We build diesel turbochargers and need a pneumatic wastegate actuator, an air-driven push rod that works the bypass lever.
It keeps the valve shut at low boost and opens it progressively as boost rises.

1. With no boost, hold the valve shut with at least 90 N.
2. Start to open between 0.7 and 0.9 bar, and be fully open between 1.3 and 1.7 bar, after at least 12 mm of travel.
3. Boost peaks at 2.2 bar. Fully open at that pressure, at least 80 N must remain to push the lever.
4. The air hose has a 6 mm bore and arrives square to the line through the bracket holes. The connection needs a bore of 3 mm or more, must end within 50 mm of the rod's axis, and must take 100 N sideways.
5. The bracket is 5 mm thick, with two holes for M6 fixings 33.5 mm apart and a 14 mm hole midway for the rod. Our line drives nuts to 8 N·m from the lever side and can't reach the other side.
6. Our rod end and lock nut are 5/16-24 UNF. With the valve shut, the rod's tip stands 133 mm from the mounting face. We need 40 mm of thread for adjustment. The lever swings the rod 2° each way.
7. Housing: at most 66 mm across (hose connection apart) and 65 mm deep from the mounting face. Mass: at most 350 g.
8. Surroundings reach 120 °C, with road salt outside and oil mist in the boost air. It must stay airtight for 2 million part strokes.
9. Volume is 100,000 a year, at no more than $6 each.
10. The maker has presses, lathes, machining centres, and plastic and rubber moulding. Its regular suppliers cover castings, forgings, cold-headed parts, springs, textiles, welding, brazing, heat treatment and plating.

---

**Design decisions**

1. **Air area from the shut force.** The valve is held shut by whatever force the air must later overcome, so force and opening pressure fix the area. A working diameter of 36 mm gives 1,018 mm², which at 0.8 bar balances only 81 N; the brief wants 90 N. I take 42.5 mm: π/4 × 42.5² = 1,419 mm². Peak thrust is then 0.22 N/mm² × 1,419 = 312 N, the load case for everything in line with the rod.

2. **A seal that doesn't rub.** The 0.2 bar opening band is worth only 28 N on this area. A sliding piston seal would spend an uncertain part of that on friction, and would want a finished bore. A flat diaphragm loses too. In a 66 mm housing with 5 mm a side for its clamped rim, it spans 56 mm. For the same area its centre plate is 29 mm, so the free ring is 13.5 mm wide. Moving ±8.5 mm stretches that by 18%, or needs a loose fold whose area changes with travel. I choose a rolling diaphragm between a 38.5 mm piston and a 46.5 mm bore. The 4 mm gap is five times its 0.8 mm wall. The rubber is silicone, in a fluorosilicone grade for the oil mist, on a 0.25 mm aramid knit that carries the tension. Its crown runs unbroken over the rod's end, so the rod needs no pressure seal.

3. **Spring and travel together.** I allow 17 mm from stop to stop. The fitter draws the rod out 3 mm to load the valve, leaving 14 mm to open it. Going from 0.8 to 1.5 bar over 14 mm needs 0.07 × 1,419 / 14 = 7 N/mm. Chrome-silicon spring steel wire of 3.2 mm, 34 mm outside, with 5.25 active coils and 59 mm free length comes within 5% of that. It is 45.9 mm long at rest, so at 7 N/mm the load is 92 N there, 113 N as fitted and 211 N at full stroke. One turn of the rod end moves the opening pressure by about 0.05 bar, but each turn tighter costs 1.1 mm of travel. There is room for only one, so the spring's load tolerance must be set to suit.

4. **Fitting 17 mm of travel into the depth.** The spring stands inside the piston, so the two share length. From the mounting face the stack is floor 1, end plate 1.5, guide flange 2, stop ring 6, travel 17, piston 24.5, rubber cushion 2, cap 1 and cap recess 3.5: 58.5 mm. The piston's flared rim lands on the spring plate's ring 5.7 mm before the coils close. Inward, the cap's recess stops the 2 mm rubber crown, and a ring of open space round it admits the air.

5. **A rod that can swing.** A long bush would bind as the lever turns. The guide touches the 8 mm rod over a 2 mm land and opens at 5° either side, allowing 2.5° of tilt each way. At the body's mouth, 27 mm above the land, that shifts the piston 1.2 mm and still leaves about 1 mm inside the fold. Glass-filled PA6, heat stabilised, runs dry on the stainless 304 rod. The 0.3 mm clearance also vents the spring side.

6. **Closing the can.** M4 screws with 7 mm heads outside the 55.3 mm diaphragm bead would need 69 mm, over the limit, and add parts. I roll the body's lip over the cap instead, at 60 mm diameter. The cap's rim stands steel on steel on the body's ledge, so its 2 mm groove sets the squeeze on the 2.55 mm bead: 22%. Air lifts the cap with 0.22 × π × 27.65² = 528 N, or 3.2 N per mm of lip edge. Over a lever of at most 3.3 mm, that bends the 1 mm lip to about 64 MPa.

7. **Pressed shells, because of the price.** A die-cast body would need about 1° of draft, widening a 33 mm deep bore by 0.6 mm a side unless machined. Drawn DC01, 1 mm thick, gives a parallel bore without cutting.

8. **Studs nobody can hold.** Headed M6 studs have serrated necks pressed through both the 1 mm floor and a 1.5 mm end plate, since the floor alone gives little grip. At 8 N·m the pull is about 8 / (0.2 × 0.006) = 6.7 kN, or 330 MPa on the 20.1 mm² thread, so they are class 8.8. They stand out 14 mm for bracket, washer and nut.

9. **Hose connection.** A turned barb sits on a flat pad pressed out of the cap's wall. Its spigot is flared inside, then brazed. With 100 N at the bead, 14.5 mm out, the spigot sees 1,450 / 15.9 = 91 MPa.

**How the pieces are made**

- Body, cap, piston and spring plate: DC01, blanked, drawn, pierced and zinc plated. The cap's pad is embossed after drawing, because an outward pad would lock the cap on the punch.
- End plate and washers: S235, stamped flat, tumbled and plated.
- Barb: S235, turned from bar and plated with the cap after brazing.
- Studs: 23MnB4, cold headed, thread rolled, hardened and plated.
- Rod: drawn wire, one end reduced to 7.18 mm for thread rolling; the other is turned to a tenon.
- Guide: injection moulded.
- Diaphragm: compression moulded onto the preformed cloth.
- Spring: cold coiled, ends ground, zinc-flake coated.
- Bought: a 30 × 15 mm polyester label.

**Assembly**

1. Flare and braze the barb into the cap, then plate them.
2. Stack washer, piston and washer on the rod's tenon and rivet it.
3. Lay the end plate in the body and press in the studs.
4. Add guide, spring plate and spring.
5. Pass the rod through and hold it down in a fixture.
6. Lay the diaphragm over the piston, its bead on the ledge.
7. Fit the cap, barb square to the line through the studs, and roll the lip.
8. Test for leaks and travel against pressure, then apply the label.

**Check against the brief**

- Shut force 90 N: met, 113 N at 3 mm preload.
- Opening pressure: to be measured; on 1,419 mm² it is about 0.8 bar, and fully open at about 1.5 bar. With the 12% larger area near the inner stop, opening could fall to 0.71 bar, hard against the 0.7 bar limit; the spring must then be made longer.
- Travel 12 mm: met, 14 mm with the rod straight and about 13 mm at 2° of tilt, where one side of the piston's rim lands first. One turn tighter leaves 12.2 mm.
- Force left at 2.2 bar: met, 312 − 211 = about 100 N against 80 N.
- Hose connection: met on size, 4 mm bore (at least 3), ending 44 mm from the axis (at most 50). The side load on the pad and braze is to be tested.
- Bracket: met on size. Whether the serrations hold 8 N·m is to be tested, on studs as hardened, since they aren't ground afterwards.
- Linkage: met. The tip is at 130 mm at rest and 133 mm fitted, with 46 mm of thread (40 needed) and 2.5° of tilt (2° needed).
- Housing: met, 60 mm across (at most 66) and 58.5 mm deep (at most 65).
- Mass: met, 310 g of the 350 g allowed.
- Heat, salt, oil, airtightness and life: to be tested. The spring reaches about 580 MPa at full stroke.
- Price at 100,000 a year: not costed, so $6 isn't shown; pieces, plating and assembly must be priced before release. Drawn shells, the rolled lip and the riveted rod serve it.

**Trade-offs still open**

- With the groove 0.05 mm and the bead 0.1 mm off size, the squeeze runs from 16 to 26%. The low end is less than I'd like: the bead must be thicker or its tolerance closer, unless heat-aged samples at 16% stay airtight.
- The crown isn't fastened to the piston, so the hose must never carry vacuum. The buyer has yet to be asked whether it can.
- There is no boot or drain; the spring side breathes damp air and relies on its coatings. If they fail the salt test, a boot or drain must be added.
- The working area is about 12% larger at the inner stop, so opening pressure must be measured with the preload set.
- The spring plate's stop ring overhangs its support and needs a proof load.
- The roughness of the plated faces under the diaphragm still has to be checked.

design.py (build123d, millimetres) builds the pieces and their assembly, and ends with product, the parts list, where each made piece names the folder of its shop programs. Its other words: bodies: what moves as one, the first standing still; joins: how the copies of a body hold; joints: a tree, each at 0 in the pose drawn; stops: copies that meet at the end of a range; springs: their two ends; order: each copy with the way it comes from, and how far; show: about six seconds of the product at work; stands: false if it is held, hung or bolted down; mounted: what a wall, door or bench holds; set: formed after fitting; bends: pressed aside as the other moves; part_of: the larger machine; yearly: how many are made in a year; spec: the ratings, loads, sizes and flows of such a product; turn: leaves its place by turning.

FILE: design.py
"""Turbocharger wastegate actuator: boost air on a rolling diaphragm pushes a rod out against a spring."""

from math import degrees, pi, radians, tan

from build123d import *


# Canister; heights run from the mounting face toward the cap
CAN_R, CAN_H, CAN_CORNER, SHELL_T = 24.25, 58.5, 3, 1
RECESS_R, RECESS_FLOOR_R, RECESS_DEPTH = 11.7, 7.8, 3.5
BUTTON_R, BUTTON_FOOT_R, BUTTON_H = 4.4, 6.3, 1.2
ROD_HOLE_D = 10.5  # leaves the rod room to rock

# Crimp: the body's lip is rolled over the cap's flange, which holds the diaphragm's bead in its groove
CRIMP_R, CRIMP_Z, CRIMP_W, LIP_R = 30, 33.2, 5, 26.2
TIGHT_BEND, GROOVE_SLOPE = 0.5, 50
MOUTH_BEND, OPEN_LIP = 1, 7  # the body's mouth, and its lip before crimping
CAP_PLAY, THROAT = 0.15, 1.4  # cap's rim to lip, and the slit through which the web leaves the groove

# Barb for hose of 6 mm bore, on its pad
PAD_R, PAD_H, PAD_SLOPE, PAD_BLEND, BARB_Z = 5.2, 1.25, 45, 2, 12.3
BARB_D, BARB_L, BARB_BORE = 6.3, 18.5, 4
FOOT_D, FOOT_H = 8.6, 1.5
BEAD_D, BEAD_Z, BEAD_W, BEAD_LAND = 7.7, 14.5, 4, 1.2
BARB_HOLE_D, SPIGOT_D, SPIGOT_L, COLLAR_D, COLLAR_H = 6, 5.9, 2, 7.3, 0.5

# Studs, ISO metric M6-6g
STUD_D, STUD_PITCH, STUD_X, STUD_L, TIP_CHAMFER = 6, 1, 33.5 / 2, 14, 0.7
HEAD_D, HEAD_H, HEAD_EDGE = 9.5, 1.8, 0.3
STUD_HOLE_D, SERRATION_D, SERRATION_LEAD = 6.1, 6.35, 0.3

# Rod, 5/16-24 UNF-2A for the linkage's rod end and lock nut; the neck has the pitch diameter, 7.13 to 7.22
ROD_D, ROD_OUT = 8, 130
THREAD_D, THREAD_PITCH, THREAD_L = 7.94, 25.4 / 24, 46
NECK_D, NECK_L, NECK_CONE = 7.18, 1.2, 0.9
TENON_D, TENON_TAIL, TENON_LEAD, TENON_HOLE_D, RIVET_D, RIVET_H = 4.8, 2.3, 0.3, 5, 7.5, 1

# Label on the cap's wall
LABEL_W, LABEL_T, LABEL_Z, LABEL_START = 15, 0.1, 4.1, -27
LABEL_L = 30

STROKE, PRELOAD, RATED_BAR = 17, 3, 2.2
ROCK = 2.5  # degrees that the rod may tilt each way as it follows the lever
PLATE_D, PLATE_T, PLATE_HOLE_D = 43, 1.5, 12.5  # end plate
GUIDE_D, GUIDE_H, GUIDE_BORE, GUIDE_LAND, GUIDE_DRAFT = 15, 6.7, 8.3, 2, 0.1
FLANGE_D, FLANGE_T, NOTCH_D, PILOT_D, PILOT_L, LAND_Z = 35, 2, 10.5, 12.3, 1.3, 4.5  # of the guide
CUP_T, RING_H, NEST_R, TROUGH_R = 0.8, 6, 7.75, 17.8  # spring plate
RING_PLAY, RING_LIFT = 0.3, 0.5  # its flange clears the bore, and ends above its trough, by these
PISTON_R, PISTON_CORNER, DISH_R, DISH_RIM_R, FLARE_R = 19.25, 2.4, 11, 11.9, 21.2
WASHER_D, WASHER_T, WASHER_EDGE = 20, 1.5, 0.4
RIM_R, RIM_W, RIM_T = 26.9, 1.5, 2.55  # the diaphragm's bead
FOLD_R, FOLD_DEPTH, FOLD_SLOPE = 1.7, 3.3, 45  # its fold as moulded; the depth is before rounding
CUSHION_R, CUSHION_T = 14, 2  # its crown, which runs out at the piston's corner
CLOTH_T = 0.25
WEB_T = 0.8  # cloth and rubber; a thinner coat doesn't fill the mould
SPRING_D, WIRE_D, COILS, FREE_L = 34, 3.2, 5.25, 59  # 7 N/mm

BORE_R = CAN_R - SHELL_T
SEAL_Z, GROOVE_H = CRIMP_Z + SHELL_T, CRIMP_W - 3 * SHELL_T
CAP_H, CAP_RIM_R = CAN_H - SEAL_Z, CRIMP_R - SHELL_T - CAP_PLAY
PLATE_TOP = SHELL_T + PLATE_T
SEAT_Z = PLATE_TOP + FLANGE_T
PISTON_Z = CAN_H - RECESS_DEPTH - SHELL_T - CUSHION_T
PISTON_H = PISTON_Z - STROKE - RING_H - SEAT_Z
CROWN_H = PISTON_Z - SEAL_Z
MOUTH_R = CAN_R + MOUTH_BEND - (MOUTH_BEND + SHELL_T) * tan(radians(FOLD_SLOPE / 2))
RIVET_GRIP = 2 * WASHER_T + CUP_T
SHOULDER_Z = PISTON_Z - RIVET_GRIP
ROD_L, TENON_L = ROD_OUT + SHOULDER_Z, RIVET_GRIP + TENON_TAIL
SPRING_Z = SEAT_Z + CUP_T
SPRING_L = PISTON_Z - CUP_T - SPRING_Z
THRUST = round(RATED_BAR / 10 * pi / 4 * (BORE_R + PISTON_R) ** 2)
PAD = Plane((0, -CAN_R - PAD_H, BARB_Z), x_dir=(1, 0, 0), z_dir=(0, -1, 0))
BARB_OUTLINE = [(BARB_BORE / 2, BARB_L), (BARB_D / 2, BARB_L, 0.5),
                (BARB_D / 2, BEAD_Z + BEAD_W / 2, 1), (BEAD_D / 2, BEAD_Z + BEAD_LAND / 2, 1),
                (BEAD_D / 2, BEAD_Z - BEAD_LAND / 2, 1), (BARB_D / 2, BEAD_Z - BEAD_W / 2, 1),
                (BARB_D / 2, FOOT_H, 0.5), (FOOT_D / 2, FOOT_H, 0.4), (FOOT_D / 2, 0)]
# The diaphragm's spring side: over the rivet and the piston's crown, down the coned sleeve, round the fold, out over the body's mouth
TOP_HAT = [(0, CROWN_H + RIVET_H), (RIVET_D / 2, CROWN_H + RIVET_H, 1), (RIVET_D / 2 + RIVET_H, CROWN_H, 1.5),
           (PISTON_R, CROWN_H, PISTON_CORNER), (MOUTH_R - FOLD_DEPTH / tan(radians(FOLD_SLOPE)), -FOLD_DEPTH, FOLD_R),
           (MOUTH_R, 0, MOUTH_BEND + SHELL_T), (RIM_R + RIM_W / 2, 0)]


def contour(corners, close=False):
    """A line through corners (r, z), rounded where they are (r, z, radius)."""
    radii = [c[2] if len(c) == 3 else 0 for c in corners]
    with BuildLine(mode=Mode.PRIVATE) as line:
        FilletPolyline([c[:2] for c in corners], radius=radii if close else radii[1:-1], close=close)
    return line.wire()


def profile(*corners):
    """The half section of a solid round piece."""
    return Face(contour(corners, close=True))


def wall(thickness, *corners):
    """The half section of a shell of one thickness, which lies to the left of its contour."""
    return Face(contour(corners).offset_2d(thickness, side=Side.LEFT))


def make_body(crimped=True):
    """Its lip stands upright, and centres the cap, until it is rolled over the cap's rim."""
    bend, top = TIGHT_BEND + SHELL_T, CRIMP_Z + CRIMP_W
    lip = [(CRIMP_R, top, bend + SHELL_T), (LIP_R, top)] if crimped else [(CRIMP_R, CRIMP_Z + OPEN_LIP)]
    with BuildPart() as body:
        with BuildSketch(Plane.XZ):
            add(wall(SHELL_T, (0, 0), (CAN_R, 0, CAN_CORNER), (CAN_R, CRIMP_Z, MOUTH_BEND), (CRIMP_R, CRIMP_Z, bend), *lip))
        revolve()
        with Locations((0, 0, SHELL_T)):
            Hole(ROD_HOLE_D / 2, SHELL_T)
            with PolarLocations(STUD_X, 2):
                Hole(STUD_HOLE_D / 2, SHELL_T)
    return body.part


def make_cap(pad=True):
    """Its flange is a groove for the bead; the turned-down rim stands on the body's ledge and so sets the squeeze.
    Its wall is round as drawn; the pad, a flat seat for the barb, is then embossed from inside."""
    floor, depth = CAP_H - RECESS_DEPTH, 2 * PAD_H + SHELL_T / 2
    roof, bend = GROOVE_H + SHELL_T, TIGHT_BEND + SHELL_T
    valley = THROAT + bend - TIGHT_BEND / tan(radians(GROOVE_SLOPE / 2))
    flange = [(CAP_RIM_R, 0), (CAP_RIM_R, roof, bend), (CAN_R + (roof - valley) * tan(radians(GROOVE_SLOPE)), roof, bend),
              (CAN_R, valley, TIGHT_BEND)]
    with BuildPart() as cap:
        if pad:
            with BuildSketch(PAD):
                Circle(PAD_R)
            extrude(amount=-depth, taper=-PAD_SLOPE)
            Hole(BORE_R)
        with BuildSketch(Plane.XZ) as half:
            add(wall(SHELL_T, *flange, (CAN_R, CAP_H, CAN_CORNER), (RECESS_R, CAP_H, 4), (RECESS_FLOOR_R, floor, 2),
                     (BUTTON_FOOT_R, floor, 2), (BUTTON_R, floor + BUTTON_H, 3), (0, floor + BUTTON_H)))
            fillet(half.vertices().group_by(Axis.Y)[0].sort_by(Axis.X)[-1], TIGHT_BEND - CAP_PLAY)
        revolve()
        if pad:
            fillet(cap.edges().filter_by(GeomType.BSPLINE) + cap.faces().filter_by(Axis.Y).edges(), PAD_BLEND)
            with BuildSketch(PAD.offset(-SHELL_T)):
                Circle(PAD_R - SHELL_T * tan(radians(PAD_SLOPE / 2)))
            extrude(amount=-depth, taper=-PAD_SLOPE, mode=Mode.SUBTRACT)
            fillet(cap.edges(Select.NEW).filter_by(GeomType.BSPLINE), PAD_BLEND + SHELL_T)
            fillet(cap.faces().filter_by(Axis.Y).sort_by(Axis.Y)[-1].edges(), PAD_BLEND - SHELL_T)
            with Locations(PAD):
                Hole(BARB_HOLE_D / 2, SHELL_T)
    return cap.part


def make_barb(flared=True):
    """Its spigot is straight until it is flared to a collar inside the cap."""
    under = -SHELL_T - COLLAR_H
    collar = [(SPIGOT_D / 2, -SHELL_T), (COLLAR_D / 2, -SHELL_T), (COLLAR_D / 2, under, 0.3), (BARB_BORE / 2, under)]
    end = collar if flared else [(SPIGOT_D / 2, -SPIGOT_L), (BARB_BORE / 2, -SPIGOT_L)]
    with BuildPart() as barb:
        with BuildSketch(Plane.XZ):
            add(profile(*BARB_OUTLINE, (SPIGOT_D / 2, 0), *end))
        revolve()
    return barb.part


def make_stud():
    """The serrated neck bites into end plate and floor; the head is small, to lie flat beside the wall."""
    with BuildPart() as stud:
        with BuildSketch(Plane.XZ):
            add(profile((0, -STUD_L), (STUD_D / 2, -STUD_L), (STUD_D / 2, 0),
                        (SERRATION_D / 2, SERRATION_LEAD), (SERRATION_D / 2, PLATE_TOP, 0.2),  # drawn plain over the crests
                        (HEAD_D / 2, PLATE_TOP), (HEAD_D / 2, PLATE_TOP + HEAD_H, HEAD_EDGE), (0, PLATE_TOP + HEAD_H)))
        revolve()
        chamfer(stud.edges().sort_by(Axis.Z)[0], TIP_CHAMFER)
    return stud.part


def make_rod(riveted=True):
    """Its tenon is straight until it is riveted over the outer washer."""
    thread_z, top = THREAD_L - ROD_L, RIVET_GRIP + RIVET_H
    head = [(TENON_D / 2, RIVET_GRIP), (RIVET_D / 2, RIVET_GRIP), (RIVET_D / 2, top, 0.8), (0, top)]
    end = head if riveted else [(TENON_D / 2, TENON_L - TENON_LEAD), (TENON_D / 2 - TENON_LEAD, TENON_L), (0, TENON_L)]
    with BuildPart() as rod:
        with BuildSketch(Plane.XZ):
            add(profile((0, -ROD_L), (THREAD_D / 2, -ROD_L), (THREAD_D / 2, thread_z), (NECK_D / 2, thread_z),
                        (NECK_D / 2, thread_z + NECK_L), (ROD_D / 2, thread_z + NECK_L + NECK_CONE),
                        (ROD_D / 2, 0), (TENON_D / 2, 0), *end))
        revolve()
        chamfer(rod.edges().sort_by(Axis.Z)[0], TIP_CHAMFER)
    return rod.part


def make_label():
    """A stock label, without its print."""
    with BuildPart() as label:
        with BuildSketch(Plane.XZ), Locations((CAN_R, 0)):
            Rectangle(LABEL_T, LABEL_W, align=Align.MIN)
        revolve(revolution_arc=degrees(LABEL_L / CAN_R))
        fillet(label.edges().sort_by(SortBy.LENGTH)[:4], 0.8)
    return label.part


def make_end_plate():
    """A flat blank that stiffens the floor, bears the stud heads all round and centres the guide."""
    with BuildPart() as plate:
        with BuildSketch():
            Circle(PLATE_D / 2)
        extrude(amount=PLATE_T)
        Hole(PLATE_HOLE_D / 2)
        with PolarLocations(STUD_X, 2):
            Hole(STUD_HOLE_D / 2)
    return plate.part


def make_guide():
    """Its pilot sits in the end plate; its flange fills the room beside the stud heads, and is clamped by the spring's load.
    The bore opens either side of a short land so that the rod can rock; its clearance vents the spring room."""
    low, high, flare = LAND_Z - GUIDE_LAND / 2, LAND_Z + GUIDE_LAND / 2, tan(radians(2 * ROCK))
    with BuildPart() as guide:
        with BuildSketch(Plane.XZ):
            add(profile((GUIDE_BORE / 2, low), (GUIDE_BORE / 2 + (low + PILOT_L) * flare, -PILOT_L), (PILOT_D / 2, -PILOT_L, 0.4),
                        (PILOT_D / 2, 0, 0.2), (FLANGE_D / 2, 0), (FLANGE_D / 2, FLANGE_T), (GUIDE_D / 2, FLANGE_T, 1),
                        (GUIDE_D / 2 - GUIDE_DRAFT, GUIDE_H, 0.8), (GUIDE_BORE / 2 + (GUIDE_H - high) * flare, GUIDE_H, 0.8),
                        (GUIDE_BORE / 2, high)))
        revolve()
        with PolarLocations(STUD_X, 2):
            Hole(NOTCH_D / 2)
    return guide.part


def make_spring_plate():
    """From the middle: the guide's nest, the spring's trough, the stop ring, the centring flange."""
    roof, ring, rim = RING_H - CUP_T, TROUGH_R + CUP_T, BORE_R - RING_PLAY - CUP_T
    with BuildPart() as plate:
        with BuildSketch(Plane.XZ):
            add(wall(CUP_T, (0, roof), (NEST_R, roof, CUP_T), (NEST_R, 0, 2 * CUP_T), (ring, 0, 2 * CUP_T),
                     (ring, roof, CUP_T), (rim, roof, CUP_T), (rim, RING_LIFT)))
        revolve()
        Hole(ROD_HOLE_D / 2)
    return plate.part


def make_piston():
    """The outer washer lies flush in the dished crown; the flared skirt lands on the stop ring."""
    dish, skirt = -WASHER_T - CUP_T, PISTON_R - CUP_T
    with BuildPart() as piston:
        with BuildSketch(Plane.XZ):
            add(wall(CUP_T, (0, dish), (DISH_R, dish, 2 * CUP_T), (DISH_RIM_R, -CUP_T, CUP_T),
                     (skirt, -CUP_T, PISTON_CORNER - CUP_T), (skirt, -PISTON_H, 2 * CUP_T), (FLARE_R, -PISTON_H)))
        revolve()
        Hole(TENON_HOLE_D / 2)
    return piston.part


def make_washer():
    """The edge that the die rounds faces the diaphragm."""
    with BuildPart() as washer:
        with BuildSketch():
            Circle(WASHER_D / 2)
        extrude(amount=WASHER_T)
        fillet(washer.edges().sort_by(Axis.Z)[-1], WASHER_EDGE)
        Hole(TENON_HOLE_D / 2)
    return washer.part


def make_diaphragm_cloth():
    """Carries the pressure on the diaphragm's spring side; its loops give the 12% by which the sleeve widens as it rolls."""
    with BuildPart() as cloth:
        with BuildSketch(Plane.XZ):
            add(wall(CLOTH_T, *TOP_HAT))
        revolve()
    return cloth.part


def make_diaphragm():
    """The rubber on the cloth. Its thick crown cushions the return and spans the washer's edge; the crimp squeezes its bead by 22%."""
    top, inner, outer = CROWN_H + CUSHION_T, RIM_R - RIM_W / 2, RIM_R + RIM_W / 2
    with BuildPart() as diaphragm:
        with BuildSketch(Plane.XZ):
            add(wall(WEB_T, *TOP_HAT))
            add(profile(*TOP_HAT[:3], (PISTON_R - WEB_T, CROWN_H + WEB_T / 2), (CUSHION_R, top, 2), (0, top)))
            add(profile((outer, 0), (outer, RIM_T, 0.7), (inner, RIM_T, 0.7), (inner, WEB_T, 0.4), (RIM_R - RIM_W, WEB_T)))
            add(wall(CLOTH_T, *TOP_HAT), mode=Mode.SUBTRACT)
        revolve()
    return diaphragm.part


def make_spring():
    with BuildPart() as spring:
        with BuildSketch():
            Circle(SPRING_D / 2)
        extrude(amount=SPRING_L)
        Hole(SPRING_D / 2 - WIRE_D)
    return spring.part


def at(height):
    """The place on the canister's axis at that height; the rod points to +x."""
    return Location((-height, 0, CRIMP_R), (0, -90, 0))


if __name__ == "__main__":
    stud, washer = make_stud(), make_washer()
    assembly = Compound(children=[
        at(0) * make_body(),  # Body-1
        at(SEAL_Z) * make_cap(),  # Cap-1
        at(SEAL_Z) * PAD.location * make_barb(),  # Barb-1
        at(SEAL_Z + LABEL_Z) * Rot(Z=LABEL_START) * make_label(),  # Label-1
        *[at(0) * place * stud for place in PolarLocations(STUD_X, 2)],  # Stud
        at(SHELL_T) * make_end_plate(),  # End plate-1
        at(PLATE_TOP) * make_guide(),  # Guide-1
        at(SEAT_Z) * make_spring_plate(),  # Spring plate-1
        at(SPRING_Z) * make_spring(),  # Spring-1
        at(SEAL_Z) * make_diaphragm(),  # Diaphragm-1
        at(SEAL_Z) * make_diaphragm_cloth(),  # Diaphragm cloth-1
        at(SHOULDER_Z) * make_rod(),  # Rod-1
        at(PISTON_Z) * make_piston(),  # Piston-1
        *[at(z) * washer for z in (SHOULDER_Z, PISTON_Z - WASHER_T)],  # Washer
    ])

CAP_SIDE = [-1, 0, 0]
product = {
    "name": "Wastegate actuator",
    "yearly": 100000,
    "part_of": "turbocharger",
    "stands": False,
    "mounted": ["Body-1"],  # nuts on the two studs draw its floor against the turbocharger's bracket
    "pieces": {
        "Body": {"folder": "body", "material": "steel DC01", "finish": "zinc steel", "set": True},
        "Cap": {"folder": "cap", "material": "steel DC01", "finish": "zinc steel"},
        "Barb": {"folder": "barb", "material": "mild steel S235", "finish": "zinc steel", "set": True},
        "Label": {"bought": "self-adhesive polyester label 30 x 15", "material": "PET", "finish": "white plastic", "grams": 0.1},
        "Stud": {"folder": "stud", "material": "bolt steel 23MnB4", "finish": "zinc steel"},
        "End plate": {"folder": "end_plate", "material": "mild steel S235", "finish": "zinc steel"},
        # A heat-stabilised grade
        "Guide": {"folder": "guide", "material": "PA6-GF30", "finish": "black plastic"},
        "Spring plate": {"folder": "spring_plate", "material": "steel DC01", "finish": "zinc steel"},
        # Chrome-silicon wire
        "Spring": {"folder": "spring", "material": "spring steel", "finish": "zinc steel"},
        # Fluorosilicone
        "Diaphragm": {"folder": "diaphragm", "material": "silicone", "finish": "#b5482a rubber"},
        # Knitted meta-aramid
        "Diaphragm cloth": {"folder": "diaphragm_cloth", "material": "fabric", "finish": "#d9c89a fabric"},
        "Rod": {"folder": "rod", "material": "stainless steel 304", "finish": "stainless steel", "set": True},
        "Piston": {"folder": "piston", "material": "steel DC01", "finish": "zinc steel"},
        "Washer": {"folder": "washer", "material": "mild steel S235", "finish": "zinc steel"},
    },
    "bodies": {"canister": ["Body-1"], "rod": ["Rod-1", "Piston-1", "Washer-1", "Washer-2"]},
    "joins": [
        ["Barb-1", "Cap-1", "stake"],  # spigot flared inside the pad
        ["Barb-1", "Cap-1", "solder"],  # silver brazed airtight, not soft soldered
        ["Label-1", "Cap-1", "glue"],
        ["Body-1", "Cap-1", "crimp"],  # steel on steel, between lip and ledge, with the diaphragm's bead shut in the groove
        ["Diaphragm-1", "Diaphragm cloth-1", "overmould"],
        *[[stud, sheet, "press"] for stud in ("Stud-1", "Stud-2") for sheet in ("End plate-1", "Body-1")],
        ["Rod-1", "Washer-2", "stake"],  # the rivet clamps both washers and the piston to the shoulder
    ],
    # The rod slides and rocks in the guide; it rocks in any plane, of which one is listed
    "joints": [{"name": "stroke", "type": "turn-slide", "on": "canister", "moves": "rod", "at": at(PLATE_TOP + LAND_Z).position,
                "axis": [1, 0, 0], "about": [0, 0, 1], "range": {"slide": [0, STROKE], "turn": [-ROCK, ROCK]}}],
    # Boost holds the diaphragm's unpierced crown on the piston, and its fold rolls half as far; it is drawn at rest
    "bends": [["Diaphragm-1", "Piston-1"], ["Diaphragm cloth-1", "Piston-1"]],
    # The inward stop is the cap's recess, cushioned by the diaphragm's thick crown; once fitted, the valve's seat takes the load
    "stops": [{"joint": "stroke.slide", "at": 0, "between": ["Washer-2", "Diaphragm cloth-1"]},
              {"joint": "stroke.slide", "at": STROKE, "between": ["Piston-1", "Spring plate-1"]}],
    "springs": [{"copy": "Spring-1", "from": ["canister", at(SPRING_Z).position], "to": ["rod", at(SPRING_Z + SPRING_L).position]}],
    "order": [
        {"group": "cap", "steps": [{"put": ["Cap-1"]}, {"put": ["Barb-1"], "from": [0, -1, 0], "travel": 15}]},
        {"group": "plunger", "steps": [
            {"put": ["Rod-1"]},
            {"put": ["Washer-1"], "from": CAP_SIDE, "travel": 10},
            {"put": ["Piston-1"], "from": CAP_SIDE, "travel": 35},
            {"put": ["Washer-2"], "from": CAP_SIDE, "travel": 50}]},
        {"group": "diaphragm", "steps": [{"put": ["Diaphragm cloth-1"]}, {"put": ["Diaphragm-1"], "from": CAP_SIDE, "travel": 25}]},
        {"put": ["Body-1"]},
        {"put": ["End plate-1"], "from": CAP_SIDE, "travel": 45},
        {"put": ["Stud-1", "Stud-2"], "from": CAP_SIDE, "travel": 65},
        {"put": ["Guide-1"], "from": CAP_SIDE, "travel": 70},
        {"put": ["Spring plate-1"], "from": CAP_SIDE, "travel": 90},
        {"put": ["Spring-1"], "from": CAP_SIDE, "travel": 110},
        {"put": ["@plunger"], "from": CAP_SIDE, "travel": 190},  # a fixture holds it against the spring until the crimp is shut
        {"put": ["@diaphragm"], "from": CAP_SIDE, "travel": 270},
        {"put": ["@cap"], "from": CAP_SIDE, "travel": 300},
        {"put": ["Label-1"], "from": [0, 0, 1], "travel": 20},
    ],
    "spec": {
        "size": [189, 74, 60],
        "grams": 310,
        "mates": [["Stud-1", "M6"], ["Stud-2", "M6"], ["Rod-1", "5/16-24"]],
        "work": [{"drive": "stroke.slide", "by": "fluid", "out": "stroke.slide", "travel": STROKE - PRELOAD, "newtons": 100, "rated": THRUST}],
        "loads": [{"in": "Cap-1", "bar": RATED_BAR}, {"joint": "stroke.slide", "newtons": THRUST},
                  {"on": "Barb-1", "newtons": 100, "way": [0, 0, -1], "at": [-SEAL_Z - BARB_Z, -CAN_R - PAD_H - BEAD_Z, CRIMP_R]}],
        "flows": [
            # Boost: from the barb's mouth to the room over the diaphragm
            {"of": "air", "bar": RATED_BAR, "bore": 3, "in": [-SEAL_Z - BARB_Z, 1 - CAN_R - PAD_H - BARB_L, CRIMP_R],
             "out": [3 - CAN_H, 0, CRIMP_R + 16]},
            # Vent: from the spring room out along the rod
            {"of": "air", "bar": 0, "in": [-20, 0, CRIMP_R + 9], "out": [-0.5, 0, CRIMP_R - 4.6]}],
    },
    "show": [{"move": {"stroke.slide": STROKE}, "seconds": 2}, {"move": {"stroke.slide": STROKE / 4}, "seconds": 1},
             {"move": {"stroke.slide": STROKE}, "seconds": 1}, {"move": {"stroke.slide": 0}, "seconds": 2}],
}
